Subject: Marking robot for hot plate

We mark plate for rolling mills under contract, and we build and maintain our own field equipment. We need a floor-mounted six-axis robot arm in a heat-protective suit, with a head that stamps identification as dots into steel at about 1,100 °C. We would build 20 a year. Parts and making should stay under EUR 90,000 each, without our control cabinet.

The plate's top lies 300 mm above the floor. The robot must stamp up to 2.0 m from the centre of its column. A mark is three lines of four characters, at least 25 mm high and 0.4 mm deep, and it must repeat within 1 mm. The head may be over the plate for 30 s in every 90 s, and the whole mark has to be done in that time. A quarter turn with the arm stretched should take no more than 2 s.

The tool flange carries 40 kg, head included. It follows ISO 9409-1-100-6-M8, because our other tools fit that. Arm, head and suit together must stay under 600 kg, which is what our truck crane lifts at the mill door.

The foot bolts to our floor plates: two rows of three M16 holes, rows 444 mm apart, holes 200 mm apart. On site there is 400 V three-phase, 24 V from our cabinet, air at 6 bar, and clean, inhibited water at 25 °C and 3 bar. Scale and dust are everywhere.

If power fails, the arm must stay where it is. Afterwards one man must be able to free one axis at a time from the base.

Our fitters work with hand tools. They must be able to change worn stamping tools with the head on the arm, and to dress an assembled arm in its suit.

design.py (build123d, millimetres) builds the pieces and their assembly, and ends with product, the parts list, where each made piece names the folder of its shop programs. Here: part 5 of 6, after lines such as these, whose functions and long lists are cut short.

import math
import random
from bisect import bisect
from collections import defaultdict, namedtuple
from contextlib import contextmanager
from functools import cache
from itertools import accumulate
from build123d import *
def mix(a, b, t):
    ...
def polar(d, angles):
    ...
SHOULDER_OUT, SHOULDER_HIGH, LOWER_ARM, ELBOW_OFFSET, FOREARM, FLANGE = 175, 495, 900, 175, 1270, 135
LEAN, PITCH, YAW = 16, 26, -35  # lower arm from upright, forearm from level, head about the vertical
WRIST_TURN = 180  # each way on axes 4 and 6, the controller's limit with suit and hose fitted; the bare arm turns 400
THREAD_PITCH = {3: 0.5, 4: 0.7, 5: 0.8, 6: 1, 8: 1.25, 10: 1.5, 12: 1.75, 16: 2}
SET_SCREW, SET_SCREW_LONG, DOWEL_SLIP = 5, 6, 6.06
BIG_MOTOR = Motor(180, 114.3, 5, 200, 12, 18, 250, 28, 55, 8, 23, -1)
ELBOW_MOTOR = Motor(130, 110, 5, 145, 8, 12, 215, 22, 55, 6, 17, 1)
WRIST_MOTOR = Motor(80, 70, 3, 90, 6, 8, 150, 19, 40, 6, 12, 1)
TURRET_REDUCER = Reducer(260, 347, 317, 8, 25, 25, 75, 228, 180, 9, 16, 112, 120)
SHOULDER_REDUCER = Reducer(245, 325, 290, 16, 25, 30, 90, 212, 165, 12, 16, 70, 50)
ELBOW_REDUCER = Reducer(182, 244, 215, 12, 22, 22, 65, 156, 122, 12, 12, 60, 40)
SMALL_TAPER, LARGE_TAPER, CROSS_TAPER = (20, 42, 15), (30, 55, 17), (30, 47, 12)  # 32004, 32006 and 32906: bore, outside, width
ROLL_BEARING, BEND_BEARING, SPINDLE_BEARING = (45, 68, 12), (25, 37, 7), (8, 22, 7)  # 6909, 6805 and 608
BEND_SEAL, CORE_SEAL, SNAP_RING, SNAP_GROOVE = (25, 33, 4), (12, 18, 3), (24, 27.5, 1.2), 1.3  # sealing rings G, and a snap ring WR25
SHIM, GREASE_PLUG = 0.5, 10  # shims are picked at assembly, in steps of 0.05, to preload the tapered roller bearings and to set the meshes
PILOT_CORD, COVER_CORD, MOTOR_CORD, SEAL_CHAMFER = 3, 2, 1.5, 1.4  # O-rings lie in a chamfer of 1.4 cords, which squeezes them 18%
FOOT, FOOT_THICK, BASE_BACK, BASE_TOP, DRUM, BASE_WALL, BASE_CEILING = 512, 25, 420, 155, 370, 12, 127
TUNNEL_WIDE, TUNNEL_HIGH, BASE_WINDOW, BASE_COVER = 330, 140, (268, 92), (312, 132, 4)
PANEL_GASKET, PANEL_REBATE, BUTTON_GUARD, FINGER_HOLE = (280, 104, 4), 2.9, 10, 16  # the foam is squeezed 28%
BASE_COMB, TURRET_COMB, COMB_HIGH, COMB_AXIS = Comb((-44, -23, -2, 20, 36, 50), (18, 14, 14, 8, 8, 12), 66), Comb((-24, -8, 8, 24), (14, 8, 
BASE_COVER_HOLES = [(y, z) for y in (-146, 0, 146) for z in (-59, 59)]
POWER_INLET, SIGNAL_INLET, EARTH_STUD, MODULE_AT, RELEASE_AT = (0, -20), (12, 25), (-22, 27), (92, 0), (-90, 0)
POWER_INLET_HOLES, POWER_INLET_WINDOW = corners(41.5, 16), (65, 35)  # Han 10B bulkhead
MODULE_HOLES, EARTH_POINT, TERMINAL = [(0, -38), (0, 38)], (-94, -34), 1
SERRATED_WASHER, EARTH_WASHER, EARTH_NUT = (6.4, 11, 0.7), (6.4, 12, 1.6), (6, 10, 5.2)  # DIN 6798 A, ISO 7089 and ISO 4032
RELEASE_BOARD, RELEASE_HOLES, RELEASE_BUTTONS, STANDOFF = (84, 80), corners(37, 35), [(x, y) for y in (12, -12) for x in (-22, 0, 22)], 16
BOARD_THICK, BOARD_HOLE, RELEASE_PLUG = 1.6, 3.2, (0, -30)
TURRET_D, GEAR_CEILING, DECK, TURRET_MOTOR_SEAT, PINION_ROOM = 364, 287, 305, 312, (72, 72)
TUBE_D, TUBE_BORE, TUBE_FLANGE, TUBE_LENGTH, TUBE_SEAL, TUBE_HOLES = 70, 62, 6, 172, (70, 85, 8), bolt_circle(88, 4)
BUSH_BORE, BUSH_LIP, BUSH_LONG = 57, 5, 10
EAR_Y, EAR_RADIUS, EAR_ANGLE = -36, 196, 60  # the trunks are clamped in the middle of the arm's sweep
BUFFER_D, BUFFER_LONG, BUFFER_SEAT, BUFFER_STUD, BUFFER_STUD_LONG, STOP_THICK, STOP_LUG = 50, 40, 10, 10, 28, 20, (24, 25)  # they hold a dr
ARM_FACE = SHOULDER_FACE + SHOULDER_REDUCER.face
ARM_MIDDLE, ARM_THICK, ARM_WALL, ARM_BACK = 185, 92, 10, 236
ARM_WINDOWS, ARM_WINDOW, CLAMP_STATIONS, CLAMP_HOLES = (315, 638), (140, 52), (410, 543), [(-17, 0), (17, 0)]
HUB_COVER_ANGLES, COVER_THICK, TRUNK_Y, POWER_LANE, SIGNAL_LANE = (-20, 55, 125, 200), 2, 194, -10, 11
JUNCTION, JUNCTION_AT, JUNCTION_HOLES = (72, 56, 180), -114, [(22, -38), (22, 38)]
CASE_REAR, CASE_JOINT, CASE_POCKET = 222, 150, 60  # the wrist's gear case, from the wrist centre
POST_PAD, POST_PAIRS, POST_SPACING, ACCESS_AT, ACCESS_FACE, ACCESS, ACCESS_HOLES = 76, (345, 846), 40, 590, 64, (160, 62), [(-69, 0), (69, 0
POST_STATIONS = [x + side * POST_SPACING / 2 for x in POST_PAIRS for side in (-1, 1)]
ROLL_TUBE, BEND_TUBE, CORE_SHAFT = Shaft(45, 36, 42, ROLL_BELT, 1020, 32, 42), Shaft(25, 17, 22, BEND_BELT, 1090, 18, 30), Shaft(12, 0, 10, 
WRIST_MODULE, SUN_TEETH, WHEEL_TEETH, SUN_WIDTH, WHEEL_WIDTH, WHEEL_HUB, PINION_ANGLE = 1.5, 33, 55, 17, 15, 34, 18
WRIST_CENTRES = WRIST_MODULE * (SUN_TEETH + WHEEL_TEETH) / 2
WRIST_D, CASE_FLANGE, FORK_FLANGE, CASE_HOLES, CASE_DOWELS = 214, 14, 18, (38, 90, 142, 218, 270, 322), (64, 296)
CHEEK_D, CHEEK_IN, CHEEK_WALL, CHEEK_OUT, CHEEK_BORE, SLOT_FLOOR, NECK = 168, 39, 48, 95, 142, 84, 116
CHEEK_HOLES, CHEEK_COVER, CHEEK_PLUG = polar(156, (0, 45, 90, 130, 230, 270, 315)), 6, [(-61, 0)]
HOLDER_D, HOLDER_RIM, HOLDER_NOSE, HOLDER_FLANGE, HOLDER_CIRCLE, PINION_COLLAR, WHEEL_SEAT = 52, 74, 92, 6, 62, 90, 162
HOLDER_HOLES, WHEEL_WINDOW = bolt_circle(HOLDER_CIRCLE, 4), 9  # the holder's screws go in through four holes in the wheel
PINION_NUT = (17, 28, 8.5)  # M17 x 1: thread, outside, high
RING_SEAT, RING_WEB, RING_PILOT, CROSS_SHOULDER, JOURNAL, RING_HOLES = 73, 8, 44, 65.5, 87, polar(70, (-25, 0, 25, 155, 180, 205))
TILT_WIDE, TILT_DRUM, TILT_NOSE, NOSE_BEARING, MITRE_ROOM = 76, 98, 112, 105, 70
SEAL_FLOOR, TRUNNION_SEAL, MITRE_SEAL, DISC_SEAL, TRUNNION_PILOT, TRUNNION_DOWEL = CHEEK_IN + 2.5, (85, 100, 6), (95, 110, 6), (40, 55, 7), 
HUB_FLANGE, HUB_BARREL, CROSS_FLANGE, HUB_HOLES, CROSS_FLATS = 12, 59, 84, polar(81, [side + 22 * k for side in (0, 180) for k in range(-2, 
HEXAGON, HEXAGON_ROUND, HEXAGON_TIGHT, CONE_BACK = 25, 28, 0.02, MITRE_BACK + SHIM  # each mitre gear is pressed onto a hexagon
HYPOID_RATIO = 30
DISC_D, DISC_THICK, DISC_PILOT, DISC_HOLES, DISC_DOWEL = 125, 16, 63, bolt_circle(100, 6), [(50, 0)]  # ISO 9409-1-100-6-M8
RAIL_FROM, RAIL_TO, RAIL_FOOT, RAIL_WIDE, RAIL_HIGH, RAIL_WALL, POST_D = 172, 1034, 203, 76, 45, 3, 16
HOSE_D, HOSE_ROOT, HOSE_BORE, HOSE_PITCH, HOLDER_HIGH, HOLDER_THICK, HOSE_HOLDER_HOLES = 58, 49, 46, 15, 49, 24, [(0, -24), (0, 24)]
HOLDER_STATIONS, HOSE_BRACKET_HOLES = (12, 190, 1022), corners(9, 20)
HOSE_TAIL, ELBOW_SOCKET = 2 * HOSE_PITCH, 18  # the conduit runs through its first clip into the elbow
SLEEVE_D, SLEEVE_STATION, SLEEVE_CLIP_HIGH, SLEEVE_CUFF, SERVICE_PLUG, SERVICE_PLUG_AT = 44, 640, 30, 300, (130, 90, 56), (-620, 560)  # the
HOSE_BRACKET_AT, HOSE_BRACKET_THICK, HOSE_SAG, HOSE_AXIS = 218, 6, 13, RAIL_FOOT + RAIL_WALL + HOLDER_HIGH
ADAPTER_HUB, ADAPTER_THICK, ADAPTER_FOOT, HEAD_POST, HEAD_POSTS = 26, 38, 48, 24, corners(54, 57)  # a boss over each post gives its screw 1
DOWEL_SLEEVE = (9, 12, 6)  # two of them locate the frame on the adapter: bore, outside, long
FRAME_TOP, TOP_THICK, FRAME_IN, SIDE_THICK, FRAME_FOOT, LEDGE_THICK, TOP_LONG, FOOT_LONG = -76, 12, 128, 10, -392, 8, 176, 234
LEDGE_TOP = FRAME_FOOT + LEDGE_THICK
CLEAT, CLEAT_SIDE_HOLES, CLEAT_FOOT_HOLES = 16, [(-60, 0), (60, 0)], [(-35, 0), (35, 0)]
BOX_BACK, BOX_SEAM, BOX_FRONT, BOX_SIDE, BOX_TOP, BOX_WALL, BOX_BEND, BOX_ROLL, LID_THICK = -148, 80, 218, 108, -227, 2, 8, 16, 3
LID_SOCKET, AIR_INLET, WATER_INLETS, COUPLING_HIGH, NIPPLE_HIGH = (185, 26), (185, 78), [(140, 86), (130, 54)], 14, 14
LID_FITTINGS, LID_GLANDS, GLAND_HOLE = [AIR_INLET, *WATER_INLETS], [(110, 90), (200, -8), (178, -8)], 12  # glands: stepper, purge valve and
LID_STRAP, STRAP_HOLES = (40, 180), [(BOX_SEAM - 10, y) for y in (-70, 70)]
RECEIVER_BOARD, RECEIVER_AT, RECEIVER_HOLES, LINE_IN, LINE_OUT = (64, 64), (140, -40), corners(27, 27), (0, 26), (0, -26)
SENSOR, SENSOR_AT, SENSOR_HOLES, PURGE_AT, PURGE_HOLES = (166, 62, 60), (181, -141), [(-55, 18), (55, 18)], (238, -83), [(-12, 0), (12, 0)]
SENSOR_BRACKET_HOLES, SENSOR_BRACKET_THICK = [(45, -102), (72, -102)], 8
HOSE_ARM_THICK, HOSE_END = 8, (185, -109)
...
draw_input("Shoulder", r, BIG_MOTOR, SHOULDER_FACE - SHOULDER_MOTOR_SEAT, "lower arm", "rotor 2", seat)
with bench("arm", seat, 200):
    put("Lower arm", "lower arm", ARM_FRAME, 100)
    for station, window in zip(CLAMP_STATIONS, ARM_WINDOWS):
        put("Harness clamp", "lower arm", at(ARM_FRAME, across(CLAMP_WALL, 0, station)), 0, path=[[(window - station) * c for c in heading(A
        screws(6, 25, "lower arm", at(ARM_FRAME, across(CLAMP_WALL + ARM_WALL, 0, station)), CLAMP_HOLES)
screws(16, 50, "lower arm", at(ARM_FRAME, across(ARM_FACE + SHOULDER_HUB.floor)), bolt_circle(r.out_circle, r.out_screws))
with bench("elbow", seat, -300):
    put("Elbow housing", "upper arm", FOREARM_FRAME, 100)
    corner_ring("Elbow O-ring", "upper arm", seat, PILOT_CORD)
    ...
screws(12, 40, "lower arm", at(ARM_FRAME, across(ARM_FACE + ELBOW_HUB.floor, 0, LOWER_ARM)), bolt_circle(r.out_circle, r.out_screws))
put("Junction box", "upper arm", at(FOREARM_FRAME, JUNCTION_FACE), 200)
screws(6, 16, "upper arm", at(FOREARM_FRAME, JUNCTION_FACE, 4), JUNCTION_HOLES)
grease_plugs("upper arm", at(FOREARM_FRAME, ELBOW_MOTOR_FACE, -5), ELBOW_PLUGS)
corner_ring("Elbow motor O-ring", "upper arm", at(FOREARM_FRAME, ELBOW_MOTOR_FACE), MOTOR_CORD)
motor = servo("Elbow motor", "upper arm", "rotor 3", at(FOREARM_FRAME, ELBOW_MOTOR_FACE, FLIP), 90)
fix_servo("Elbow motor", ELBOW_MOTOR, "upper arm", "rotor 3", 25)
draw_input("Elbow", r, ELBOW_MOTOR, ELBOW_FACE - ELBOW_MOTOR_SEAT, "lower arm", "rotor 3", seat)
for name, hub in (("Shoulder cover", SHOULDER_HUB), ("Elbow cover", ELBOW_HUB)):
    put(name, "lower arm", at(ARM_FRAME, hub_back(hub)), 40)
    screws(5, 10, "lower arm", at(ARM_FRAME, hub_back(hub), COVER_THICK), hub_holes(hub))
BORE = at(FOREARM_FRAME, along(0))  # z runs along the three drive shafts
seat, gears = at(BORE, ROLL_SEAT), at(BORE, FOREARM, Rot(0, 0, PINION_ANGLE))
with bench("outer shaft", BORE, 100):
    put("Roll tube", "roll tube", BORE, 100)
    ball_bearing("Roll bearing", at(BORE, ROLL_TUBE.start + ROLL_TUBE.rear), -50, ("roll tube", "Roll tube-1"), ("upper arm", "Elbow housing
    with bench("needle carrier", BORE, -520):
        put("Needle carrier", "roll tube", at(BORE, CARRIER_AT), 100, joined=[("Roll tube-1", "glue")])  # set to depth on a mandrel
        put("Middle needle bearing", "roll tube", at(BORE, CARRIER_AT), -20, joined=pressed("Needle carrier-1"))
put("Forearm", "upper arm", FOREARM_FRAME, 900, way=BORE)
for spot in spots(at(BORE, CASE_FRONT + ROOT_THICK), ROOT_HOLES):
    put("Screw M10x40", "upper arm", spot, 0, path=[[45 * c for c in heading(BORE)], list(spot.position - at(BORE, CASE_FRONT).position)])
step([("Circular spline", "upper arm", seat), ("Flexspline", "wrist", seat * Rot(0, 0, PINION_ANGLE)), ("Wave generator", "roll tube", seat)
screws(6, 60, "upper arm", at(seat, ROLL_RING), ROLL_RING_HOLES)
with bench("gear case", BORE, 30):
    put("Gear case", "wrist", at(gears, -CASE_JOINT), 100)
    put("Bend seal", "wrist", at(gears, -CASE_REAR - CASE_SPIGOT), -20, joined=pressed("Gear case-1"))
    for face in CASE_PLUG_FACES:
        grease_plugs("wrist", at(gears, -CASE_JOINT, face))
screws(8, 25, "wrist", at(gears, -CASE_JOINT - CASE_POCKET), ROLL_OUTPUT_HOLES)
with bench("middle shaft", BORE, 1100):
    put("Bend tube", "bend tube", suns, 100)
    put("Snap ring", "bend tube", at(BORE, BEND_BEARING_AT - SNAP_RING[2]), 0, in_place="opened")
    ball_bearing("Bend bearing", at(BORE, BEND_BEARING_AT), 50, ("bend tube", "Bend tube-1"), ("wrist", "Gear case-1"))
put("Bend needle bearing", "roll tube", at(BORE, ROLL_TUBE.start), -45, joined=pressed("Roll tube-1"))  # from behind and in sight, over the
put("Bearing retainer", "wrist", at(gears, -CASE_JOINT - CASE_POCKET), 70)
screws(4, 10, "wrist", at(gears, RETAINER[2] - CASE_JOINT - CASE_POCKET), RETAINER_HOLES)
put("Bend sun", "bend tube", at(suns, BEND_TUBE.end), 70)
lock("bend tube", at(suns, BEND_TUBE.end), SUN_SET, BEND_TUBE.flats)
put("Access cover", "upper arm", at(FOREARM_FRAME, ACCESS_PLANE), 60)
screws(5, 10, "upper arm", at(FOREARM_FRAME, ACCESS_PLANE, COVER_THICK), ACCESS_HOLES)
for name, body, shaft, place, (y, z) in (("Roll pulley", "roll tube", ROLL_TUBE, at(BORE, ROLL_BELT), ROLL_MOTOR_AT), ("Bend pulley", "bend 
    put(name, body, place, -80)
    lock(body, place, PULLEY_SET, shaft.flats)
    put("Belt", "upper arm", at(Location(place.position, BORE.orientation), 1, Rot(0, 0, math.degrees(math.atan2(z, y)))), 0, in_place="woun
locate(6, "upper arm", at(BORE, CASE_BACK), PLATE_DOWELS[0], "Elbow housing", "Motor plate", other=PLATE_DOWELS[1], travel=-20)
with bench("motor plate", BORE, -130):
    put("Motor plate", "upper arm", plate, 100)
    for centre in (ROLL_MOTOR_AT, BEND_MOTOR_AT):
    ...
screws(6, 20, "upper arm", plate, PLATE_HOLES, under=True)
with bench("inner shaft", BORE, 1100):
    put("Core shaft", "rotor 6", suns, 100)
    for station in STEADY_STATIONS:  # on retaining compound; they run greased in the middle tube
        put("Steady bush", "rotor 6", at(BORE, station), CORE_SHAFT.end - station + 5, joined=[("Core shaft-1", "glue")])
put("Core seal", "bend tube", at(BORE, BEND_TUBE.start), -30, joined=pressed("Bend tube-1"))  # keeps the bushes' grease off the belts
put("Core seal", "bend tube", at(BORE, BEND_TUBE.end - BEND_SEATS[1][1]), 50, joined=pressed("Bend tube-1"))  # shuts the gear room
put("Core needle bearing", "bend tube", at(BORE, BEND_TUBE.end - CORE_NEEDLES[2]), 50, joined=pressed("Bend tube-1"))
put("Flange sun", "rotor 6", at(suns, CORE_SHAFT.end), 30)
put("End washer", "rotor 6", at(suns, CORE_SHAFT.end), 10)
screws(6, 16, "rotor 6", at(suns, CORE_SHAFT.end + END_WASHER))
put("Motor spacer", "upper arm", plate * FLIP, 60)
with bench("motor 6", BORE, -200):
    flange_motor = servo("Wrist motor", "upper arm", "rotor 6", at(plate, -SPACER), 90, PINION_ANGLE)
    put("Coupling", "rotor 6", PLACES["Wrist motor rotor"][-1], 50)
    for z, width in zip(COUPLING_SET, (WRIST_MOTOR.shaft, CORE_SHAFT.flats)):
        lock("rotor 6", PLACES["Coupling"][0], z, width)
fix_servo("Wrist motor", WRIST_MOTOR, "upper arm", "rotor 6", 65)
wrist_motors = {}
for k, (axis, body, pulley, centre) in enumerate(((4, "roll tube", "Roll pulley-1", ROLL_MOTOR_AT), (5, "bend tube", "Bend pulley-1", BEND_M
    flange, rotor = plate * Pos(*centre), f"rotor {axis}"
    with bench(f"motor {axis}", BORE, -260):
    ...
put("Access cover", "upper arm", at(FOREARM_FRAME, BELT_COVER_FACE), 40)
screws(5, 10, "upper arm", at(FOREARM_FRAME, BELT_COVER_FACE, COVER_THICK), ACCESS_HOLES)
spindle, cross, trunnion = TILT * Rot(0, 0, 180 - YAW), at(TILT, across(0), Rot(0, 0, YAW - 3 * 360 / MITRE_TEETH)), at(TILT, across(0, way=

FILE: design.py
with bench("wrist", BORE, 80):
    put("Wrist fork", "wrist", WRIST, 100)
    dowels = polar(WRIST_D - 20, CASE_DOWELS)
    locate(6, "wrist", at(gears, -CASE_JOINT), dowels[0], "Wrist fork", "Gear case", other=dowels[1], travel=-20)
    with bench("tilt housing", BORE, 200):
        rings = ("head", "Tool disc-1"), ("tilt", "Tilt housing-1")
        put("Tilt housing", "tilt", TILT, 100)
        taper_bearing("Large", at(TILT, NOSE_BEARING, FLIP), -40, *rings)
        put("Disc seal", "tilt", at(TILT, TILT_NOSE, FLIP), -20, joined=pressed("Tilt housing-1"))
        put("Tool disc", "head", spindle, 110)
        taper_bearing("Large", at(TILT, CONE_BACK), -120, *rings)
        fit_mitre("head", spindle, "Tool disc-1", -100)
        put("End cap", "tilt", at(TILT, -TILT_DRUM / 2 - 2), -20, joined=pressed("Tilt housing-1"))
    locate(6, "tilt", at(trunnion, TILT_WIDE / 2), *TRUNNION_DOWEL, "Tilt housing", "Trunnion", TRUNNION_PILOT, travel=80)
    with bench("trunnion", trunnion, 90):  # on flange sealant, as is the bearing hub
        put("Trunnion", "tilt", trunnion, 100)
        put("Small cone", "tilt", at(trunnion, JOURNAL), 30, joined=pressed("Trunnion-1"))
    put("Trunnion seal", "wrist", at(trunnion, SEAL_FLOOR), 80, joined=pressed("Wrist fork-1"))
    hub, rings = at(TILT, across(0)), (("cross shaft", "Cross shaft-1"), ("tilt", "Bearing hub-1"))
    with bench("cross shaft", cross, 110):
        put("Cross shaft", "cross shaft", cross, 100)
        put("Small cone", "cross shaft", at(hub, JOURNAL), 30, joined=pressed("Cross shaft-1"))
        taper_bearing("Cross", at(cross, CROSS_SHOULDER, FLIP), 50, *rings)
        put("Bearing hub", "tilt", hub, -50)
        taper_bearing("Cross", at(cross, CONE_BACK), -40, *rings)
        fit_mitre("cross shaft", cross, "Cross shaft-1", -30)
    screws(5, 20, "tilt", at(hub, TILT_WIDE / 2 + HUB_FLANGE), HUB_HOLES)
    put("Mitre seal", "wrist", at(cross, SEAL_FLOOR), 80, joined=pressed("Wrist fork-1"))
    for k, (side, body) in enumerate(((1, "flange pinion"), (-1, "bend pinion")), 1):
        shaft = at(gears, Pos(side * WRIST_CENTRES, 0), FLIP)
        rings = (body, f"Hypoid pinion-{k}"), ("wrist", f"Pinion holder-{k}")
        with bench(body, shaft, 120):
            pinion = put("Hypoid pinion", body, shaft, 100)
            taper_bearing("Small", at(shaft, PINION_COLLAR), 120, *rings)
            put("Pinion holder", "wrist", shaft, 120)
            taper_bearing("Small", at(shaft, WHEEL_SEAT, FLIP), -60, *rings)
            fit_key(body, at(shaft, WHEEL_SEAT + WHEEL_HUB / 2), pinion)
            put("Wrist wheel", body, at(shaft, WHEEL_SEAT) if side > 0 else at(shaft, WHEEL_SEAT + WHEEL_HUB, FLIP), 50, way=shaft)
            put("Shaft nut", body, at(shaft, WHEEL_SEAT + WHEEL_HUB), 15)
            put("Pinion shim", "wrist", at(shaft, CASE_JOINT), -120)
        step([("Screw M5x16 with thread lock", "wrist", spot) for spot in spots(at(shaft, CASE_JOINT + HOLDER_FLANGE), HOLDER_HOLES)], 70)
    for body, place, length in (("cross shaft", cross, 16), ("tilt", trunnion, 55)):
        put("Ring shim", body, at(place, RING_SEAT), 50)
        put("Hypoid ring", body, place, 50)
        screws(8, length, body, at(place, RING_SEAT + RING_WEB), RING_HOLES)
    for way in (1, -1):  # the tilt housing is straddled: one cheek carries it by the trunnion, the other by the cross shaft and the bearing hub
        cheek = at(WRIST, across(0, way=way))
        corner_ring("Cheek O-ring", "wrist", at(cheek, CHEEK_OUT), COVER_CORD)
        with bench("far cheek" if way > 0 else "near cheek", cheek, 30):
            cover = put("Cheek cover", "wrist", at(cheek, CHEEK_OUT), -100)
            put("Cover shim", "wrist", at(cheek, JOURNAL + SMALL_TAPER[2]), -30)
            put("Small cup", "wrist", at(cheek, JOURNAL), -30, joined=pressed(cover))
        screws(5, 16, "wrist", at(cheek, CHEEK_OUT + CHEEK_COVER), CHEEK_HOLES)
        grease_plugs("wrist", at(cheek, CHEEK_OUT + CHEEK_COVER), CHEEK_PLUG)
for side in (CASE_HOLES[:3], CASE_HOLES[3:]):
    screws(8, 30, "wrist", at(gears, -CASE_JOINT - CASE_FLANGE), polar(WRIST_D - 20, side), under=True)
hinge("axis 5", "wrist", "tilt", at(WRIST, across(0)), range=[-120 - 90 + PITCH, 120 - 90 + PITCH])
hinge("axis 6", "tilt", "head", at(TILT, NOSE_BEARING), range=[-WRIST_TURN, WRIST_TURN])
geared("bend pinion", "wrist", at(gears, Pos(-WRIST_CENTRES, 0, -CASE_JOINT)), "axis 5", ["Hypoid pinion-2", "Hypoid ring-2"], ratio=HYPOID_RATIO, unit=True)
geared("bend tube", "wrist", at(BORE, BEND_TUBE.end), "bend pinion", ["Bend sun-1", "Wrist wheel-2"], ratio=-WHEEL_TEETH / SUN_TEETH)
geared("cross shaft", "tilt", at(cross, HUB_RIB[0]), "axis 6", ["Mitre gear-2", "Mitre gear-1"], ratio=-1)
geared("flange pinion", "wrist", at(gears, Pos(WRIST_CENTRES, 0, -CASE_JOINT)), "cross shaft", ["Hypoid pinion-1", "Hypoid ring-1"], ratio=-HYPOID_RATIO, unit=True)
geared("rotor 6", "wrist", at(BORE, CORE_SHAFT.end), "flange pinion", ["Flange sun-1", "Wrist wheel-1"], ratio=-WHEEL_TEETH / SUN_TEETH)
driven("axis 5", wrist_motors[5], 170, 500, 250, brake=True, **{"with": "axis 4"})
# The cross shaft lies on axis 5, so motor 6 makes 50 turns for one of axis 5 as for one of axis 6, and one for a turn of axis 4; the couples above hold while the other axes stand
driven("axis 6", flange_motor, 70, 140, 360, brake=True, **{"with": "axis 4"})  # its drive holds the peak to what the mitre gears bear

# ---------------------------------------------------------------- connector panel

PANEL = at(BASE_REAR, Rot(0, 0, 180))
front = at(PANEL, BASE_COVER[2])
put("Panel gasket", "base", at(PANEL, -PANEL_REBATE), 30)
with bench("panel", PANEL, 80):
    put("Base cover", "base", PANEL, 100)
    put("Power inlet", "base", front, 30, [POWER_INLET])
    screws(4, 8, "base", at(front, 4), shifted(POWER_INLET_HOLES, POWER_INLET))
    put("Signal inlet", "base", front, 40, [SIGNAL_INLET])
    put("Lock nut M25", "base", at(PANEL, -6), -20, [SIGNAL_INLET])
    stud = at(PANEL, Pos(*EARTH_STUD), FLIP)
    for k, turn in enumerate((-45, -90)):
        put("Ring terminal", "base", at(stud, k * TERMINAL, Rot(0, 0, turn)), 20)
    put("Serrated washer", "base", at(stud, 2 * TERMINAL), 20)
    screws(6, 25, "base", at(stud, 2 * TERMINAL + SERRATED_WASHER[2]))
    # The stud is screwed through the panel and locked by the first nut, which is never undone; the site's lead goes between the plain washers, under the second
    locked, washer = [("Serrated washer", SERRATED_WASHER[2]), ("Earth nut", EARTH_NUT[2])], ("Washer M6", EARTH_WASHER[2])
    names, heights = zip(*locked, washer, washer, *locked)
    for name, rise in zip(names, accumulate(heights, initial=0)):
        put(name, "base", at(front, rise), 30, [EARTH_STUD])
    put("Measurement module", "base", PANEL, -30, [MODULE_AT])
    screws(4, 12, "base", front, shifted(MODULE_HOLES, MODULE_AT))
    put("Button cap", "base", front, 30, shifted(RELEASE_BUTTONS, RELEASE_AT), joined=[("Base cover-1", "snap")])
    put("Board spacer", "base", at(PANEL, -STANDOFF), -50, shifted(RELEASE_HOLES, RELEASE_AT))
    put("Button guard", "base", front, 30, [RELEASE_AT])
    screws(3, 20, "base", at(front, BUTTON_GUARD), shifted(RELEASE_HOLES, RELEASE_AT))
    put("Brake release board", "base", at(PANEL, -STANDOFF - BOARD_THICK), -50, [RELEASE_AT])
    screws(3, 8, "base", at(PANEL, -STANDOFF - BOARD_THICK), shifted(RELEASE_HOLES, RELEASE_AT), under=True)
screws(5, 16, "base", front, BASE_COVER_HOLES)

# ---------------------------------------------------------------- heat suit and hose rail

put("Rail post", "upper arm", at(FOREARM_FRAME, POST_PAD), 60, [(x, 0) for x in POST_STATIONS])  # on thread lock
put("Rail post", "lower arm", at(ARM_FRAME, SLEEVE_SEAT), 60)
for name, body, *sewn_to in (("Base skirt", "base"), ("Shoulder jacket", "turret"), ("Elbow hood", "upper arm"), ("Forearm sleeve", "upper arm", "Elbow hood-1"), ("Wrist boot", "upper arm", "Forearm sleeve-1")):
    put(name, body, FOREARM_FRAME if name == "Forearm sleeve" else WORLD, 0, joined=[(other, "sew") for other in sewn_to], in_place="wound")  # each is wrapped on, and from the hood on holds the next by sewn-on hook tape
for body, casting, section, place in (
    *(("turret", "Turret-1", "Shoulder jacket-1", Pos(x, y, DECK) * Rot(0, 0, turn)) for x, y, turn in ((-10, 293, 90), (-42, -296, -90))),
    ("lower arm", "Lower arm-1", "Sleeve band-1", at(across(ARM_MIDDLE - ARM_THICK / 2, 476, SLEEVE_TOP - STRAP[1] / 2, -1))),
):
    put("Suit strap", body, place, 0, joined=[(casting, "glue"), (section, "sew")], in_place="tied")  # straps, foot band and cuff hook onto tape that is glued on
put("Foot band", "base", at(FOOT_THICK), 0, joined=[("Base-1", "glue"), ("Base skirt-1", "sew")], in_place="wound")
put("Waist band", "turret", at(JACKET_FOOT), 0, joined=[(other, "sew") for other in ("Suit strap-1", "Suit strap-2", "Shoulder jacket-1")], in_place="wound")
below = put("Sleeve band", "lower arm", at(SLEEVE_TOP), 0, joined=[("Shoulder jacket-1", "sew")], in_place="wound")
below = sew_leaves("Gusset leaf", GUSSET_LEAVES, "lower arm", at(SLEEVE_TOP + CLOTH), (below, "sew"))
put("Hood band", "lower arm", at(GUSSET_TOP), 0, joined=[below, ("Elbow hood-1", "sew")], in_place="wound")
put("Breather patch", "upper arm", at(across(PORT_AT[1] - CLOTH, PORT_AT[0], PORT_AT[2], -1)), 100, joined=[("Elbow hood-1", "sew")])
with bench("rail", FOREARM_FRAME, 100):
    foot = at(FOREARM_FRAME, RAIL_FOOT)
    put("Hose rail", "upper arm", foot, 100)
    put("Hose bracket", "upper arm", at(foot, -HOSE_BRACKET_THICK), -70)
    screws(5, 8, "upper arm", at(foot, RAIL_WALL), TONGUE_SCREWS)
    put("Holder shim", "upper arm", foot, 70, [(HOLDER_STATIONS[0], 0)])
    put("Hose holder", "upper arm", at(foot, RAIL_WALL), 70, [(x, 0) for x in HOLDER_STATIONS])
    for x in HOLDER_STATIONS:
        screws(6, 25 if x < HOSE_BRACKET_AT else 16, "upper arm", at(foot, -HOSE_BRACKET_THICK * (x < HOSE_BRACKET_AT)), shifted(HOSE_HOLDER_HOLES, (x, 0)), under=True)
screws(6, 16, "upper arm", at(foot, RAIL_WALL), [(x, 0) for x in POST_STATIONS])

# ---------------------------------------------------------------- marking head

locate(8, "head", HEAD, *DISC_DOWEL, "Tool disc", "Head adapter", DISC_PILOT, travel=-20)
with bench("adapter", HEAD, -60):
    put("Head adapter", "head", HEAD, 100)
    put("Cuff ring", "head", HEAD, 40)
    put("Dowel sleeve", "head", at(HEAD, -ADAPTER_FOOT - DOWEL_SLEEVE[2] / 2), -20, HEAD_POSTS[::2], joined=pressed("Head adapter-1"))
screws(8, 40, "head", at(HEAD, -ADAPTER_HUB - 1), DISC_HOLES, under=True)
below = sew_leaves("Boot leaf", BOOT_LEAVES, "head", at(Pos(HEAD.position), CUFF_SEAT), ("Cuff ring-1", "glue"))
put("Boot cuff", "head", at(Pos(HEAD.position), CUFF_TOP), 0, joined=[below, ("Wrist boot-1", "sew")], in_place="wound")
ceiling, lug, far_side = at(HEAD, FRAME_TOP - TOP_THICK), at(HEAD, along(FLAG_X)), FRAME_IN + SIDE_THICK
with bench("head frame", HEAD, -60):
    put("Top plate", "head", ceiling, 100)
    put("Side plate", "head", at(HEAD, across(-FRAME_IN, way=-1)), 20, joined=[("Top plate-1", "weld")])
    put("Side plate", "head", at(HEAD, across(far_side, way=-1)), -20, joined=[("Top plate-1", "weld")])
    put("Flag lug", "head", lug, 20, way=at(HEAD, across(0, way=-1)), joined=[("Side plate-1", "weld")])
    put("Hose arm", "head", at(HEAD, across(far_side + HOSE_ARM_THICK, way=-1)), -20, joined=[("Side plate-2", "weld")])
    put("Head post", "head", at(HEAD, FRAME_TOP), 20, HEAD_POSTS, joined=[("Top plate-1", "weld")])  # on a jig that has the adapter's two sleeves
    put("Sensor flag", "head", at(lug, -FLAG_THICK), -40)
    screws(4, 12, "head", at(lug, -FLAG_THICK), FLAG_HOLES, under=True)
    put("Purge nozzle", "head", at(lug, FLAG_LUG), 20, [NOZZLE_AT])
    holder = at(HEAD, across(far_side, *HOSE_END, -1), Rot(0, 0, 90))
    put("Hose holder", "head", holder, 60, way=HEAD)
    screws(6, 20, "head", at(holder, -HOSE_ARM_THICK), HOSE_HOLDER_HOLES, under=True)
    shelf = at(ceiling, -SENSOR_BRACKET_THICK)
    put("Sensor bracket", "head", shelf, -40)
    screws(5, 16, "head", shelf, SENSOR_BRACKET_HOLES, under=True)
    for name, centre, holes in (("Laser sensor", SENSOR_AT, SENSOR_HOLES), ("Purge valve", PURGE_AT, PURGE_HOLES)):
        put(name, "head", shelf, 200, [centre], way=lug)
        screws(5, 16, "head", ceiling, shifted(holes, centre))
screws(8, 60, "head", ceiling, HEAD_POSTS, under=True)
SPINDLE, deck, valves = at(HEAD, across(BOX_IN, SPINDLE_X, SPINDLE_Z, -1)), at(CARRIAGE, CARRIAGE_TOP), [(x, 0) for x in VALVES_AT]
with bench("stamper", at(HEAD, along(0)), 520):
    put("Ledge", "head", at(HEAD, FRAME_FOOT), 100)
    for place in CLEAT_PLACES:
        put("Cleat", "head", HEAD * place, 30)
        screws(5, 25, "head", at(HEAD, place, CLEAT), CLEAT_FOOT_HOLES)
    for x in (-GUIDE_X, GUIDE_X):
        put("Guide rail", "head", at(HEAD, LEDGE_TOP), 30, [(x, 0)])
        screws(3, 12, "head", at(HEAD, LEDGE_TOP + 5.5), shifted(GUIDE_HOLES, (x, 0)))
        put("Guide block", "carriage", at(CARRIAGE, LEDGE_TOP), -110, [(x, 0)], way=SPINDLE)
    for turn in (0, 180):
        place = deck * Rot(0, 0, turn) * Pos(GUIDE_X, 0)
        put("Carriage lug", "carriage", place, 20)
        screws(3, 12, "carriage", at(place, LUG_THICK), BLOCK_HOLES)
    put("Home switch", "head", at(HEAD, LEDGE_TOP), 40, [HOME_AT])
    screws(3, 25, "head", at(HEAD, LEDGE_TOP + HOME_SWITCH[2]), shifted(HOME_HOLES, HOME_AT))
    put("Stepper shield", "head", at(HEAD, LEDGE_TOP), 40, [(SPINDLE_X, SHIELD_FROM)])
    screws(4, 8, "head", at(HEAD, LEDGE_TOP + BOX_WALL), shifted(SHIELD_HOLES, (SPINDLE_X, SHIELD_FROM)))
    cooler_seat = HEAD * Pos(*COOLER_AT, LEDGE_TOP - COOLER_SEAT)
    with bench("cooler", HEAD, 30):  # tested for leaks at 9 bar
        put("Cooling block", "head", cooler_seat, 100)
        put("Water plug", "head", at(cooler_seat, COOLER_END, -WATER_PLUG[1]), 10)
        put("Water fitting", "head", at(cooler_seat, COOLER[2]), 20, COOLER_PORTS)
    screws(3, 8, "head", at(cooler_seat, COOLER_SEAT), COOLER_HOLES)
    nut = at(SPINDLE, BOX_IN - (TRAVERSE + NUT_BRACKET) / 2)
    with bench("traverse drive", HEAD, 100):
        put("Stepper plate", "head", at(SPINDLE, END_PLATE, Rot(0, 180, 0)), 100)
        stepper = step([("Traverse motor", "head", SPINDLE), ("Traverse spindle", "spindle", SPINDLE)], -230)
        screws(4, 16, "head", at(SPINDLE, END_PLATE), STEPPER_HOLES)
        with bench("ball nut", nut, 200):
            put("Traverse nut", "carriage", nut, 200)
            put("Nut bracket", "carriage", nut, 40)
            screws(4, 16, "carriage", at(nut, -8), NUT_HOLES, under=True)
        put("Spindle plate", "head", at(SPINDLE, 2 * BOX_IN - END_PLATE), 30)
        ball_bearing("Spindle bearing", at(SPINDLE, 2 * BOX_IN - SPINDLE_BEARING[2] - 1), 20, ("spindle", "Traverse spindle-1"), ("head", "Spindle plate-1"))
    screws(5, 16, "head", at(HEAD, FRAME_FOOT), END_PLATE_FEET, under=True)
    screws(5, 50, "carriage", at(CARRIAGE, SPINDLE_Z + NUT_RISE), shifted(NUT_BRACKET_HOLES, (GUIDE_X, 0)))
    for name, holes in (("Front shield", FRONT_SHIELD_HOLES), ("Rear shield", REAR_SHIELD_HOLES)):
        under = at(HEAD, FRAME_FOOT - STANDOFF_WASHER[2] - BOX_WALL)
        put("Ceramic washer", "head", at(under, BOX_WALL), -20, holes)
        put(name, "head", under, -20)
        screws(3, 10, "head", under, holes, under=True)
    with bench("pin bar", HEAD, -60):
        with bench("brazed bar", HEAD, 100):  # tested for leaks at 9 bar
            put("Manifold", "carriage", at(CARRIAGE, MANIFOLD_FOOT), 100)
            put("Braze sheet", "carriage", at(CARRIAGE, MANIFOLD_FOOT - BRAZE_SHEET), -20, joined=[("Manifold-1", "braze")])
            put("Channel plate", "carriage", at(CARRIAGE, CARTRIDGE_TOP), -20, joined=[("Braze sheet-1", "braze")])
        for end in GALLERY_ENDS:
            put("Gallery plug", "carriage", at(CARRIAGE, MANIFOLD_FOOT, end, -GREASE_PLUG - 0.5), 20)
        put("Heat shield", "carriage", at(CARRIAGE, MANIFOLD_FOOT + WING), 40)
        screws(3, 8, "carriage", at(CARRIAGE, MANIFOLD_FOOT + WING + BOX_WALL), HEAT_SHIELD_HOLES)
        put("Feed fitting", "carriage", deck, 20, [FEED_AT])
        put("Water fitting", "carriage", deck, 20, WATER_PORTS)
        for k, x in enumerate(CARTRIDGE_AT):
            top = CARRIAGE * Pos(x, 0, CARTRIDGE_TOP)
            put("Cartridge gasket", "carriage", top, -20)
            with bench(f"cartridge {k + 1}", HEAD, -20):
                cartridge, pins = put("Pin cartridge", "carriage", top, 100), [f"pin {k * len(PINS) + n}" for n in range(1, len(PINS) + 1)]
                put("Water plug", "carriage", at(top, CARTRIDGE_NOSE, -WATER_PLUG[1]), 10, WATER_PLUGS)
                put("Water O-ring", "carriage", at(top, -WATER_RING_SEAT[1] / 2), 10, WATER_WAYS)
                springs = step([("Pin spring", "carriage", at(bore, -PISTON_BORE)) for bore in spots(top, PINS)], 100)
                copies = step([("Stamping pin", pin, bore) for pin, bore in zip(pins, spots(top, PINS))], 110)
            screws(5, 30, "carriage", at(top, -CARTRIDGE_WEB), CARTRIDGE_HOLES, under=True)
            for pin, copy, spring, bore in zip(pins, copies, springs, spots(top, PINS)):
                hinge(pin, "carriage", pin, bore * FLIP, type="slide", range=[0, PIN_STROKE], holds_by="load", after={"axis 2": -4})  # the whole stroke, with the head lifted off the plate
                SPRINGS.append({"copy": spring, "from": ["carriage", point(at(bore, -PISTON_BORE))], "to": [pin, point(at(bore, -PISTON_LONG))]})
    screws(6, 20, "carriage", at(deck, LUG_THICK), LUG_SCREWS)
    put("Island gasket", "carriage", at(deck, -GASKET_SEAT), 20, valves)
    put("Valve island", "carriage", deck, 30, valves)
    screws(3, 35, "carriage", at(deck, ISLAND[2]), VALVE_SCREWS)
    reservoir = deck * Pos(-RESERVOIR_AT[0] - GUIDE_X, 0, LUG_THICK)
    put("Air reservoir", "carriage", reservoir, 20)
    screws(4, 12, "carriage", at(reservoir, RESERVOIR_FOOT + 2), RESERVOIR_HOLES)
    put("Valve driver board", "carriage", at(deck, VALVE_HIGH), 20, valves)
    screws(3, 8, "carriage", at(deck, VALVE_HIGH + BOARD_THICK), [p for centre in valves for p in shifted(DRIVER_HOLES, centre)])
    back, under_lid = HEAD * Pos(BOX_BACK, 0, LEDGE_TOP) * Rot(0, 0, 180), at(HEAD, BOX_TOP - LID_THICK)
    with bench("box", HEAD, 120):
        put("Box front", "head", HEAD * Pos(BOX_FRONT, 0, LEDGE_TOP), 100)
        put("Box lid", "head", under_lid, 20, joined=[("Box front-1", "weld")])
        put("Lid strap", "head", at(under_lid, -2 * LID_THICK), -170, joined=[("Box lid-1", "weld")])
        put("Lid socket", "head", at(HEAD, BOX_TOP), 20, [LID_SOCKET])
        put("Lid fitting", "head", at(HEAD, BOX_TOP), 20, LID_FITTINGS)
        put("Lock nut M20", "head", at(under_lid, -6), -170, [LID_SOCKET, *LID_FITTINGS])
        put("Air distributor", "head", at(HEAD, BOX_TOP - 12), -170, [AIR_INLET], joined=pressed("Lid fitting-1"))  # the port's collet grips it
        put("Lid gland", "head", at(HEAD, BOX_TOP), 20, LID_GLANDS, joined=[("Box lid-1", "snap")])
        put("Board spacer", "head", at(under_lid, -STANDOFF), -170, shifted(RECEIVER_HOLES, RECEIVER_AT))
        screws(3, 8, "head", at(HEAD, BOX_TOP), shifted(RECEIVER_HOLES, RECEIVER_AT))
        receiver = at(under_lid, Pos(*RECEIVER_AT, -STANDOFF), FLIP, Rot(0, 0, 180))
        put("Line receiver board", "head", receiver, 170)
        screws(3, 8, "head", at(receiver, BOARD_THICK), RECEIVER_HOLES)
    with bench("hood", at(back, along(0)), 240):
        put("Box back", "head", back, 100)
        put("Hood lid", "head", under_lid, 20, joined=[("Box back-1", "weld")])
    screws(4, 10, "head", at(HEAD, BOX_TOP), STRAP_HOLES)
    screws(6, 16, "head", at(back, along(0, 0, CLEAT / 2)), CLEAT_SIDE_HOLES)
    screws(6, 12, "head", at(HEAD, across(-BOX_SIDE, SPINDLE_X, LEDGE_TOP + CLEAT / 2, -1)))
for way in (-1, 1):
    screws(6, 25, "head", at(HEAD, across(way * far_side, 0, LEDGE_TOP + CLEAT / 2, way)), CLEAT_SIDE_HOLES)
put("Head plug", "head", at(HEAD, BOX_TOP + COUPLING_HIGH), 20, [LID_SOCKET])
put("Hose nipple", "head", at(HEAD, BOX_TOP + COUPLING_HIGH), 20, LID_FITTINGS)
hinge("traverse", "head", "carriage", at(CARRIAGE, across(0, GUIDE_X, LEDGE_TOP, -1)), type="slide", range=[0, TRAVERSE])
geared("spindle", "head", SPINDLE, "traverse", ["Traverse spindle-1", "Traverse nut-1"], ratio=-360 / SPINDLE_LEAD, unit=True)
driven("traverse", stepper, 400, 600, 200)

# ---------------------------------------------------------------- dress pack and work

put("Wrist hose", "upper arm", WORLD, 0, joined=[(f"Hose holder-{k}", "clamp") for k in (1, 2, 3, 4)], in_place="threaded")  # one length, laid into the open clips
HOSE_ELBOW = FOREARM_FRAME * Pos(HOLDER_STATIONS[0] - HOSE_TAIL + ELBOW_SOCKET, 0, HOSE_AXIS)
put("Hose elbow", "upper arm", HOSE_ELBOW, -100, way=BORE, joined=[("Wrist hose-1", "clamp")])
SLEEVE_CLIP = at(ARM_FRAME, SLEEVE_SEAT, RAIL_FOOT - POST_PAD, Rot(0, 0, -LEAN))
put("Sleeve clip", "lower arm", SLEEVE_CLIP, 20)
put("Service plug", "base", WORLD, 100, [SERVICE_PLUG_AT])
table = at(HEAD, -HEAD.position.Z, Pos(*WORK_AT))
put("Skid", "base", table, 1200, [(0, -500), (0, 500)], way=at(HEAD, along(0)))
put("Work plate", "base", at(table, SKID_HIGH), 1200, way=at(HEAD, along(0)), joined=[("Skid-1", "rests"), ("Skid-2", "rests")])

# ---------------------------------------------------------------- cables

UP, DOWN, AHEAD, ASTERN = (0, 0, 1), (0, 0, -1), (1, 0, 0), (-1, 0, 0)


def via(body, frame, *points):
    """Stops of a cable: x, y, z, and the way that it runs there if that is given."""
    return [(body, (frame * Pos(*p[:3])).position, (frame * Pos(*p[3])).position - frame.position if p[3:] else None) for p in points]


def cable(d, finish, *stretches):
    stops = sum(stretches, [])
    chords = [(b[1] - a[1]).normalized() for a, b in zip(stops, stops[1:])]
    ways = [way or before + after for (_, _, way), before, after in zip(stops, chords[:1] + chords, chords + chords[-1:])]
    CABLES.append({"d": d, "finish": finish, "through": [[body, [round(c, 2) for c in p], [round(c, 4) for c in way.normalized()]] for (body, p, _), way in zip(stops, ways)]})


def plugged(body, rotor, k):
    return via(body, PLUGS[rotor][k], (0, 0, 0, DOWN))


def through_comb(body, face, comb, k):
    return via(body, at(face), *((comb.lanes[k], run, COMB_AXIS, (0, -1, 0)) for run in (10, -10)))


def up_the_tube(start, lane, x, y):
    """From the panel through the base's clamp; between that and the turret's, 500 of free cable take up the twist."""
    return via("base", PANEL, (*start, DOWN)) + through_comb("base", BASE_COMB_FACE, BASE_COMB, lane) + via("base", WORLD, (x - 90, 1.5 * y, 50 - x, AHEAD), (x, y, TUBE_FOOT - BUSH_LIP, UP)) + via("turret", WORLD, (x, y, TUBE_FOOT + TUBE_LENGTH + BUSH_LIP, UP))


def over_the_deck(k):
    return through_comb("turret", TURRET_COMB_FACE, TURRET_COMB, k)


POWER, SIGNAL, SLEEVED = "orange rubber", "green rubber", "#7a2218 rubber"
cable(14, POWER, up_the_tube((0, -12, -11), 1, -16, -3), over_the_deck(0), via("turret", WORLD, (-10, -190, 415, UP), (-45, -122, 488)), plugged("turret", "rotor 1", 0))
cable(14, POWER, up_the_tube((16, -26, -11), 2, 16, -8), over_the_deck(3), via("turret", WORLD, (44, -172, 358)), plugged("turret", "rotor 2", 0))
cable(8, SIGNAL, up_the_tube((70, 0, -32), 3, -12, -20), over_the_deck(1), via("turret", WORLD, (6, -205, 430, UP), (-40, -125, 535)), plugged("turret", "rotor 1", 1))
cable(8, SIGNAL, up_the_tube((70, -25, -32), 4, 2, -22), over_the_deck(2), via("turret", WORLD, (30, -205, 356)), plugged("turret", "rotor 2", 1))
for d, finish, start, (x, y), lane, side in ((18, POWER, ((-15, -26, -11), 0), (10, 15), POWER_LANE, 0), (12, SIGNAL, ((70, 25, -32), 5), (-12, 18), SIGNAL_LANE, 22)):
    # free loops beside the arm: the ends of their ranges draw 500 at the shoulder and 490 at the elbow
    shoulder_loop = [(155 - lane, 0, 265, UP), (65, 5, 390 - lane, ASTERN), (lane - 20, 12, 315, (0, 0.2, -1)), (lane - 8, 82, 252, (0.15, 1, 0))]
    elbow_loop = [(32 + lane, 78, 695 - lane, (0.8, -1, 0)), (85 - lane, 20, 628, (0, -0.4, -1)), (10, 0, 550 + lane, ASTERN), (lane - 72, -10 - side / 2, 640, (-0.2, -0.1, 1))]
    arm = [(lane, ARM_FACE + 9, ARM_WINDOWS[0] - 33, (0, 1, 1)), (lane, TRUNK_Y, CLAMP_STATIONS[0] - 10, UP), (lane, TRUNK_Y, CLAMP_STATIONS[1] + 10, UP), (lane, ARM_FACE + 9, ARM_WINDOWS[1] + 30, (0, -1, 1))]
    cable(d, finish, up_the_tube(*start, x, y), via("turret", WORLD, (SHOULDER_OUT - EAR_RADIUS - lane, y, SHOULDER_HIGH, UP)),
          via("turret", at(EAR, Pos(-EAR_RADIUS, 0), Rot(0, 0, 60)), (EAR_RADIUS + lane, 0, -40, (0, -1, 0))), via("turret", at(EAR), *((lane, run, TRUNK_Y - CLAMP_WALL, (0, -1, 0)) for run in (10, -10))),
          via("lower arm", ARM_FRAME, *shoulder_loop, *arm, *elbow_loop), via("upper arm", FOREARM_FRAME, (JUNCTION_AT, -40 - side, -ELBOW_OFFSET - JUNCTION[1] / 2, UP)))
JUNCTION_TOP, JUNCTION_BOTTOM = (-ELBOW_OFFSET + side * JUNCTION[1] / 2 for side in (1, -1))
for k, (d, finish) in enumerate(((9, POWER), (6, SIGNAL))):
    back = 26 * k
    for rotor, points in (("rotor 3", [(-100 - back, -140 - 20 * k, JUNCTION_BOTTOM, DOWN)]), ("rotor 4", [(-100 - back, -160, JUNCTION_TOP, UP), (-54 - back, -162, 56, UP)]),
                          ("rotor 5", [(-90 - back, -134, JUNCTION_TOP, UP)]), ("rotor 6", [(-102 - back, -82, JUNCTION_TOP, UP), (-102 - back, -82, 8, UP)])):
        cable(d, finish, via("upper arm", FOREARM_FRAME, *points), plugged("upper arm", rotor, k))
cable(7, SIGNAL, via("base", PANEL, (*SIGNAL_INLET, -7, DOWN), (44, 36, -68, AHEAD), (72, 38, -32, UP)))
cable(8, POWER, via("base", PANEL, (-18, -8, -11, DOWN), (-52, -20, -56, ASTERN), (*shifted([RELEASE_PLUG], RELEASE_AT)[0], -STANDOFF - BOARD_THICK, UP)))
on_base, to_base, from_inlet = PLACES["Ring terminal"]
cable(4, "yellow rubber", via("base", PANEL, (EARTH_STUD[0], -3, -4, (0, 1, 0))), via("base", from_inlet, (-12, 0, 3, AHEAD)))
cable(4, "yellow rubber", via("base", to_base, (-12, 0, 3, ASTERN), (-18, 0, 3, ASTERN)), via("base", PANEL, (-43, 2, -22, DOWN)), via("base", WORLD, (-290, 88, 50), (-235, 88, 62), (-180, 55, 105)), via("base", on_base, (-18, 0, 3, AHEAD), (-12, 0, 3, AHEAD)))

# Tool services: a fire sleeve, whose loop on the floor lets axis 1 turn; then its five lines through the conduit: power and data, the sensor's cable, water out and back, air
mouth, LINE, LINE_CIRCLE = (-ELBOW_SOCKET - ELBOW_BEND, ELBOW_BEND + ELBOW_MOUTH), 10, 22
floor = [(-200, 640), (150, 1000), (650, 1150), (1000, 900), (900, 560)]
cable(SLEEVE_D, SLEEVED, via("base", WORLD, (*SERVICE_PLUG_AT, SERVICE_PLUG[2] / 2, AHEAD), *((*p, SERVICE_PLUG[2] / 2) for p in floor), (620, 440, 45), (440, 395, 220), (400, 388, 483)),
      via("lower arm", SLEEVE_CLIP, *((0, run, SLEEVE_CLIP_HIGH, (0, -1, 0)) for run in (12, -12))), via("upper arm", HOSE_ELBOW, (mouth[0] - 60, 440, -330), (mouth[0], 300, -70), (*mouth, 0, (0, -1, 0))))
ends = [[(*centre, BOX_TOP + COUPLING_HIGH + NIPPLE_HIGH, DOWN)] for centre in (LID_SOCKET, *WATER_INLETS[::-1], AIR_INLET)]
ends.insert(1, [(155, 50, -180), (100, 10, -203), (45, -30, -195), (40, -100, -150), (SENSOR_AT[0] - SENSOR[0] / 2, -119, -135, AHEAD)])
first_line = wrist_hose_rings()[-1][1].to_local_coords((HEAD * Pos(BOX_FRONT, LID_SOCKET[1])).position)
for (u, v), end in zip(polar(LINE_CIRCLE, [math.degrees(math.atan2(first_line.Y, first_line.X)) + 360 * k / len(ends) for k in range(len(ends))]), ends):
    rings = rail_hose_rings()[24:-6:20] + wrist_hose_rings()[::-5][::-1]
    conduit = [stop for _, plane in rings for stop in via("upper arm" if plane.origin.Z > WRIST.position.Z else "head", plane.location, (u, v, 0, UP))]
    cable(LINE, SLEEVED, via("upper arm", HOSE_ELBOW, *((mouth[0] + u, y, v, (0, -1, 0)) for y in (mouth[1], ELBOW_BEND + 8)), (8 - ELBOW_SOCKET, u, v, AHEAD)), conduit, via("head", HEAD, *end))
cable(AIR_TUBE + 2, "#c8ccd0 plastic", via("head", HEAD, (SENSOR_AT[0] + 62, -180, -141, ASTERN), (SENSOR_AT[0] - SENSOR[0] / 2, -178, -123), (FLAG_X + FLAG_LUG + 20, *NOZZLE_AT, ASTERN)))  # in its aluminized sleeve

# On the head: the socket's poles and the distributor feed the stepper and the purge valve through the glands; in the box, data, air and water have slack for the traverse
WIRE, AIR, WATER, socket = "black rubber", "#2a6fd0 plastic", "green plastic", VALVE_HIGH + BOARD_THICK + 4
lid, poles, outlets = at(HEAD, BOX_TOP), (*LID_SOCKET, -10, DOWN), -22
to_stepper, to_valve, valve_air = ([(*centre, -10, UP), (*centre, 5, UP)] for centre in LID_GLANDS)
cable(6, WIRE, via("head", lid, poles, (140, 28, -50), (106, 62, -45), *to_stepper, (112, 118, 28), (135, 150, 0)), via("head", HEAD, (SPINDLE_X, 160, SPINDLE_Z + 28.5, DOWN)))
cable(6, WIRE, via("head", lid, poles, (*mix(LID_SOCKET, LID_GLANDS[1], 0.5), -30), *to_valve), via("head", HEAD, (PURGE_AT[0], PURGE_AT[1] + 14, -185, (0, -1, 0))))
cable(6, AIR, via("head", lid, (AIR_INLET[0], AIR_INLET[1] - 10, outlets, (0, -1, 0)), (180, 20, -40, (0, -1, 0)), *valve_air), via("head", HEAD, (PURGE_AT[0] - 10, PURGE_AT[1] + 25, -140, (0, -1, 0))))
cable(6, AIR, via("head", HEAD, (PURGE_AT[0] - 24, PURGE_AT[1], -130, ASTERN), (SENSOR_AT[0], SENSOR_AT[1] + SENSOR[1] / 2, -130, (0, -1, 0))))  # and on to the sensor's housing
cable(3, WIRE, via("head", lid, poles), via("head", HEAD, (206, 50, -300, DOWN), (206, 76, -350, DOWN), (HOME_AT[0] + HOME_SWITCH[0], HOME_AT[1], LEDGE_TOP + 8, ASTERN)))
cable(4, WIRE, via("head", lid, poles, (*mix(LID_SOCKET, (RECEIVER_AT[0], RECEIVER_AT[1] + LINE_IN[1]), 0.5), -52)), via("head", receiver, (*LINE_IN, BOARD_THICK + 4, DOWN)))
cable(4, WIRE, via("head", receiver, (*LINE_OUT, BOARD_THICK + 4, UP)), via("head", HEAD, (135, -20, -298), (100, 0, -280)), via("carriage", deck, (VALVES_AT[-1] + CHAIN_IN[0], -18, socket + 32), (VALVES_AT[-1] + CHAIN_IN[0], CHAIN_IN[1], socket, DOWN)))
cable(AIR_TUBE, AIR, via("head", lid, (AIR_INLET[0] - 10, AIR_INLET[1], outlets, ASTERN), (158, 62, outlets), (140, 22, outlets - 4), (40, -10, -20, ASTERN)), via("carriage", reservoir, *((PORT_NOSE + run, *RESERVOIR_INLET, ASTERN) for run in (4, -14))))
cable(FEED_TUBE, AIR, via("carriage", reservoir, *((PORT_NOSE + run, *RESERVOIR_OUTLET, AHEAD) for run in (-14, 4))), via("carriage", deck, (FEED_AT[0] - 17, -11, 72, (1, 0.2, -1)), (*FEED_AT, FEED_FITTING_HIGH, DOWN)))  # a free bow, pushed in last
(warm, cold), (cooler_in, cooler_out), cooler_mouths = WATER_INLETS, COOLER_PORTS, at(cooler_seat, COOLER[2] + WATER_FITTING_HIGH)
from_lid = via("head", lid, (*warm, -12, DOWN), (warm[0] - 25, warm[1] - 28, -44))
from_cooler = via("head", cooler_mouths, (*cooler_out, 0, UP), (*cooler_out, 44, UP), (-40, cooler_out[1], 84, ASTERN))
for first_stretch, (x, y), bow in zip((from_lid, from_cooler), WATER_PORTS[::-1], (5, -20)):
    cable(WATER_TUBE, WATER, first_stretch, via("head", lid, (55, bow, -38, ASTERN)), via("carriage", deck, (x + 22, y - 24, 100), (x, y, 62, DOWN), (x, y, WATER_FITTING_HIGH, DOWN)))
cable(WATER_TUBE, WATER, via("head", lid, (*cold, -12, DOWN), (167, 44, -56, (4, -1, -1.5))), via("head", cooler_mouths, (*cooler_in, 22, DOWN), (*cooler_in, 0, DOWN)))
for after, before in zip(VALVES_AT, VALVES_AT[1:]):
    out, into = before + CHAIN_OUT[0], after + CHAIN_IN[0]
    cable(3, WIRE, via("carriage", deck * Pos(0, CHAIN_IN[1], socket), (out, 0, 0, UP), (out + 6, 0, 30, UP), ((out + into) / 2, 0, 36 + (out - into) / 2, ASTERN), (into - 6, 0, 30, DOWN), (into, 0, 0, DOWN)))
for x in VALVES_AT:  # flat cables
    cable(1.2, "grey plastic", via("carriage", deck * Pos(x, 0), (*VALVE_PLUG, socket, UP), (0, -31, socket + 5, (0, -1, 0)), (0, -36, socket, DOWN), (0, -36, ISLAND[2] + 2, DOWN), (0, -ISLAND[1] / 2, ISLAND[2] - 4, (0, 1, 0))))


# ---------------------------------------------------------------- parts lists

CAST, YELLOW, FOIL = "#d8d8d2 paint", "#e3cf2a paint", "aluminium"
MADE = {
    ("ductile iron", CAST): ["Base", "Turret", "Lower arm", "Wrist fork", "Tilt housing"],
    ("aluminium A356", CAST): ["Elbow housing", "Forearm"],
    ("aluminium 6061-T6", "aluminium"): ["Cable tube", "Motor plate", "Motor spacer", "Gear case", "Cheek cover", "Rail post", "Cleat", "Stepper plate", "Spindle plate", "Carriage lug", "Nut bracket", "Sensor bracket", "Button guard", "Cooling block"],
    ("aluminium 6061-T6", YELLOW): ["Head adapter", "Head post", "Top plate", "Side plate", "Ledge", "Flag lug"],
    ("aluminium 6061-T6", "black paint"): ["Hose arm"],
    ("aluminium 5052-H32", "aluminium"): ["Floor cover", "Shoulder cover", "Elbow cover", "Access cover", "Hose rail", "Holder shim", "Box front", "Box back", "Box lid", "Hood lid", "Lid strap", "Heat shield", "Front shield", "Rear shield", "Stepper shield"],
    ("alloy steel 42CrMo4", "blackened steel"): ["Pin cartridge"],
    ("mild steel S235", "zinc steel"): ["Base cover"],
    ("structural steel S355", "zinc steel"): ["Shoulder stop", "Elbow stop", "Buffer seat"],
    ("stainless steel 304", "stainless steel"): ["Hose bracket", "Bearing retainer", "Pin spring", "Nut keeper", "Pinion shim", "Ring shim"],
    ("stainless steel 304", "#b5a99b paint"): ["Sensor flag"],
    ("steel C45", "steel"): ["Roll tube", "Bend tube", "Core shaft", "Needle carrier", "Pinion holder"],
    ("alloy steel 42CrMo4", "steel"): ["Trunnion", "Cross shaft", "Tool disc", "Bearing hub", "Bend sun", "Flange sun"],
    ("case-hardening steel 16MnCr5", "steel"): ["Centre wheel", "Turret pinion", "Wrist wheel"],
    ("stainless steel 420", "steel"): ["Stamping pin"],  # keeps its hardness to 400 C; with half a minute over the plate in every 90 s, the water holds tips under 250 C and springs under 200 C
    ("phosphor bronze", "bronze"): ["Steady bush"],
    ("phenolic laminate", "#6b4a2b plastic"): ["Cuff ring"],
    ("silicone", "#a8402c rubber"): ["Cartridge gasket", "Island gasket"],
    ("foam", "black rubber"): ["Panel gasket"],
    ("aluminium 6061-T6", "bronze"): ["Manifold", "Channel plate"],
    ("aluminium 3003 brazing sheet", "bronze"): ["Braze sheet"],
    ("FR4", "green plastic"): ["Brake release board", "Valve driver board", "Line receiver board"],
    ("fabric", FOIL): [*SUIT, "Boot cuff", "Suit strap", "Foot band", "Waist band", "Sleeve band", "Gusset leaf", "Hood band", "Boot leaf"],
    ("fabric", "#cfc3a6 plastic"): ["Breather patch"],
}
PIECES = {name: {"folder": name.lower().replace(" ", "_"), "material": material, "finish": finish} for (material, finish), names in MADE.items() for name in names}


def threads(d, z0, z1, points=ORIGIN, male=False, pitch=None):
    return [{"male": male, "d": d, "pitch": pitch or THREAD_PITCH[d], "from": [x, y, z0], "to": [x, y, z1]} for x, y in points]


def bought(what, material, finish, grams, **words):
    """grams: the mass of each piece of the part or unit."""
    PIECES.update({name: {"bought": what, "material": material, "finish": finish, "grams": mass, **words} for name, mass in grams.items()})


PIECES.update({name: {"bought": f"ISO4762 {name.split()[1]}", "finish": "blackened steel"} for name in PLACES if name.startswith("Screw")})
PIECES.update({"Dowel 6": {"bought": "ISO2338 6x16"}, "Dowel 8": {"bought": "ISO2338 8x16"}, "Earth nut": {"bought": "ISO4032 M6"}, "Belt nut": {"bought": "ISO4032 M5"}, "Washer M5": {"bought": "ISO7089 M5"}, "Washer M6": {"bought": "ISO7089 M6"}})
for name, bore, cord in (("Turret", TURRET_REDUCER.pilot, PILOT_CORD), ("Shoulder", SHOULDER_REDUCER.pilot, PILOT_CORD), ("Elbow", ELBOW_REDUCER.pilot, PILOT_CORD), ("Cheek", CHEEK_BORE, COVER_CORD),
                         ("Main motor", BIG_MOTOR.pilot, MOTOR_CORD), ("Elbow motor", ELBOW_MOTOR.pilot, MOTOR_CORD), ("Water", *WATER_RING)):
    PIECES[f"{name} O-ring"] = {"bought": f"ORING {bore}x{cord}", "material": "rubber FKM"}
for name, size in (("Tube", TUBE_SEAL), ("Trunnion", TRUNNION_SEAL), ("Mitre", MITRE_SEAL), ("Disc", DISC_SEAL)):
    bought("radial shaft lip seal {} x {} x {}".format(*size), "rubber FKM", "#5a3a2a rubber", {f"{name} seal": size[1] // 3})
for kind, m, rating, kg in (("Main motor", BIG_MOTOR, "5 kW, 28 N m at stall, top speed 5000 rpm,", 23), ("Elbow motor", ELBOW_MOTOR, "3 kW, 12 N m at stall, top speed 5000 rpm,", 11.6), ("Wrist motor", WRIST_MOTOR, "750 W, 2.4 N m, top speed 6000 rpm,", 3.2)):
    bought(f"AC servo motor 400 V {rating} with 24 V brake and resolver", "steel", "black paint", {f"{kind} {part}": round(kg * share) for part, share in (("stator", 580), ("rotor", 220), ("brake", 150), ("resolver", 50))})
    bought(f"keyed circular plug M{m.plug}", "zinc", "nickel", {f"Plug M{m.plug}": 3 * m.plug - 15})
bought("hollow cycloidal reducer size 200C 34.86:1 with main bearings", "steel", "steel", {"Turret reducer case": 19000, "Turret reducer output": 33000, "Turret reducer input": 4000})
bought("cycloidal reducer size 380N 162:1 with main bearings", "steel", "steel", {"Shoulder reducer case": 14500, "Shoulder reducer output": 28100, "Shoulder reducer input": 1400})
bought("cycloidal reducer size 160N 156:1 with main bearings", "steel", "steel", {"Elbow reducer case": 7600, "Elbow reducer output": 13600, "Elbow reducer input": 800})
bought("hollow strain wave reducer size 40 50:1 with crossed roller bearing", "steel", "steel", {"Circular spline": 2000, "Flexspline": 2600, "Wave generator": 800})
bought("hypoid reducer gear set 30:1, lapped pair", "steel", "steel", {"Hypoid ring": 1200, "Hypoid pinion": 410})
bought("mitre gear module 3.5, 19 teeth, hexagon bore 25, case-hardened, of a lapped pair", "steel", "steel", {"Mitre gear": 270})
bought("tapered roller bearing 32004 20 x 42 x 15", "steel", "steel", {"Small cone": 68, "Small cup": 30})
bought("tapered roller bearing 32006 30 x 55 x 17", "steel", "steel", {"Large cone": 120, "Large cup": 50})
bought("tapered roller bearing 32906 30 x 47 x 12", "steel", "steel", {"Cross cone": 50, "Cross cup": 22})
bought("self-locking shaft nut M17 x 1", "steel", "zinc steel", {"Shaft nut": 19}, threads=threads(PINION_NUT[0], 0, PINION_NUT[2], pitch=1))
bought("ball bearing 6909-2RS 45 x 68 x 12", "steel", "steel", {"Roll bearing inner ring": 60, "Roll bearing outer ring": 70})
bought("set screw ISO 4026 M5 x 6 with thread lock", "steel", "blackened steel", {"Set screw": 1}, threads=threads(SET_SCREW, 0, SET_SCREW_LONG, male=True))
bought("ball bearing 6805-2RS 25 x 37 x 7", "steel", "steel", {"Bend bearing inner ring": 10, "Bend bearing outer ring": 12})
bought("ball bearing 608-2RS 8 x 22 x 7", "steel", "steel", {"Spindle bearing inner ring": 5, "Spindle bearing outer ring": 7})
bought("sealed needle bearing RNA4904-2RS 25 x 37 x 17", "steel", "steel", {"Bend needle bearing": 56})
bought("sealed drawn cup needle bearing HK2516-2RS", "steel", "steel", {"Middle needle bearing": 27})
bought("snap ring WR25 for a shaft", "spring steel", "blackened steel", {"Snap ring": 1}, flexible=True)

for name, size in (("Bend", BEND_SEAL), ("Core", CORE_SEAL)):
    bought("radial shaft lip seal G {} x {} x {}".format(*size), "rubber NBR", "green rubber", {f"{name} seal": size[1] // 10})
bought("drawn cup needle bearing HK1212", "steel", "steel", {"Core needle bearing": 9})
bought("parallel key DIN 6885 A 6 x 6 x 20", "steel", "steel", {"Key": 5})
bought("diamond locating pin 6 x 16, hardened, with press-fit shank", "steel", "steel", {"Diamond pin 6": 3})
bought("diamond locating pin 8 x 16, hardened, with press-fit shank", "steel", "steel", {"Diamond pin 8": 5})
bought("dowel sleeve 9 x 12 x 6", "steel", "steel", {"Dowel sleeve": 2})
bought("shim DIN 988 9 x 15 x 0.5", "steel", "steel", {"Shaft shim": 0.4})
bought("shim DIN 988 30 x 42 x 0.5", "steel", "steel", {"Cover shim": 3})
bought("socket plug M10 x 10 with thread sealant", "steel", "zinc steel", {"Grease plug": 5}, threads=threads(GREASE_PLUG, 0, GREASE_PLUG, male=True))
bought("crimp ring terminal M6 for the earth wire", "copper", "tin", {"Ring terminal": 3})
bought("serrated lock washer DIN 6798 A 6.4", "spring steel", "zinc steel", {"Serrated washer": 0.4})
bought("hardened shaft end washer 6.6 x 26 x 2.5", "steel", "blackened steel", {"End washer": 10})
bought("shaft end washer 9 x 36 x 2.5", "steel", "blackened steel", {"Pinion washer": 19})
bought("sealing end cap 70 x 8", "rubber FKM", "black rubber", {"End cap": 48})
bought("sealing end cap 28 x 7", "rubber FKM", "black rubber", {"Centre cap": 8})
bought("timing pulley AT5 48 teeth, bore 45 with flats", "aluminium", "aluminium", {"Roll pulley": 160})
bought("timing pulley AT5 48 teeth, bore 25 with flats", "aluminium", "aluminium", {"Bend pulley": 190})
bought("timing pulley AT5 24 teeth, bore 19 with keyway", "aluminium", "aluminium", {"Motor pulley": 85})
bought("timing belt 16 AT5 375", "TPU", "black rubber", {"Belt": 20})
bought("rigid sleeve coupling 19 / 12, 10 N m", "aluminium", "aluminium", {"Coupling": 145})
bought("polyurethane stop buffer 50 x 40 on a steel plate with M10 stud", "TPU", "#c9a23a plastic", {"Buffer": 150}, threads=threads(BUFFER_STUD, 0, -BUFFER_STUD_LONG, male=True))
bought("bulkhead connector Han 10B, 9 poles 40 A and 12 poles 10 A, 830 V, motor power and brakes", "aluminium", "grey paint", {"Power inlet": 230})
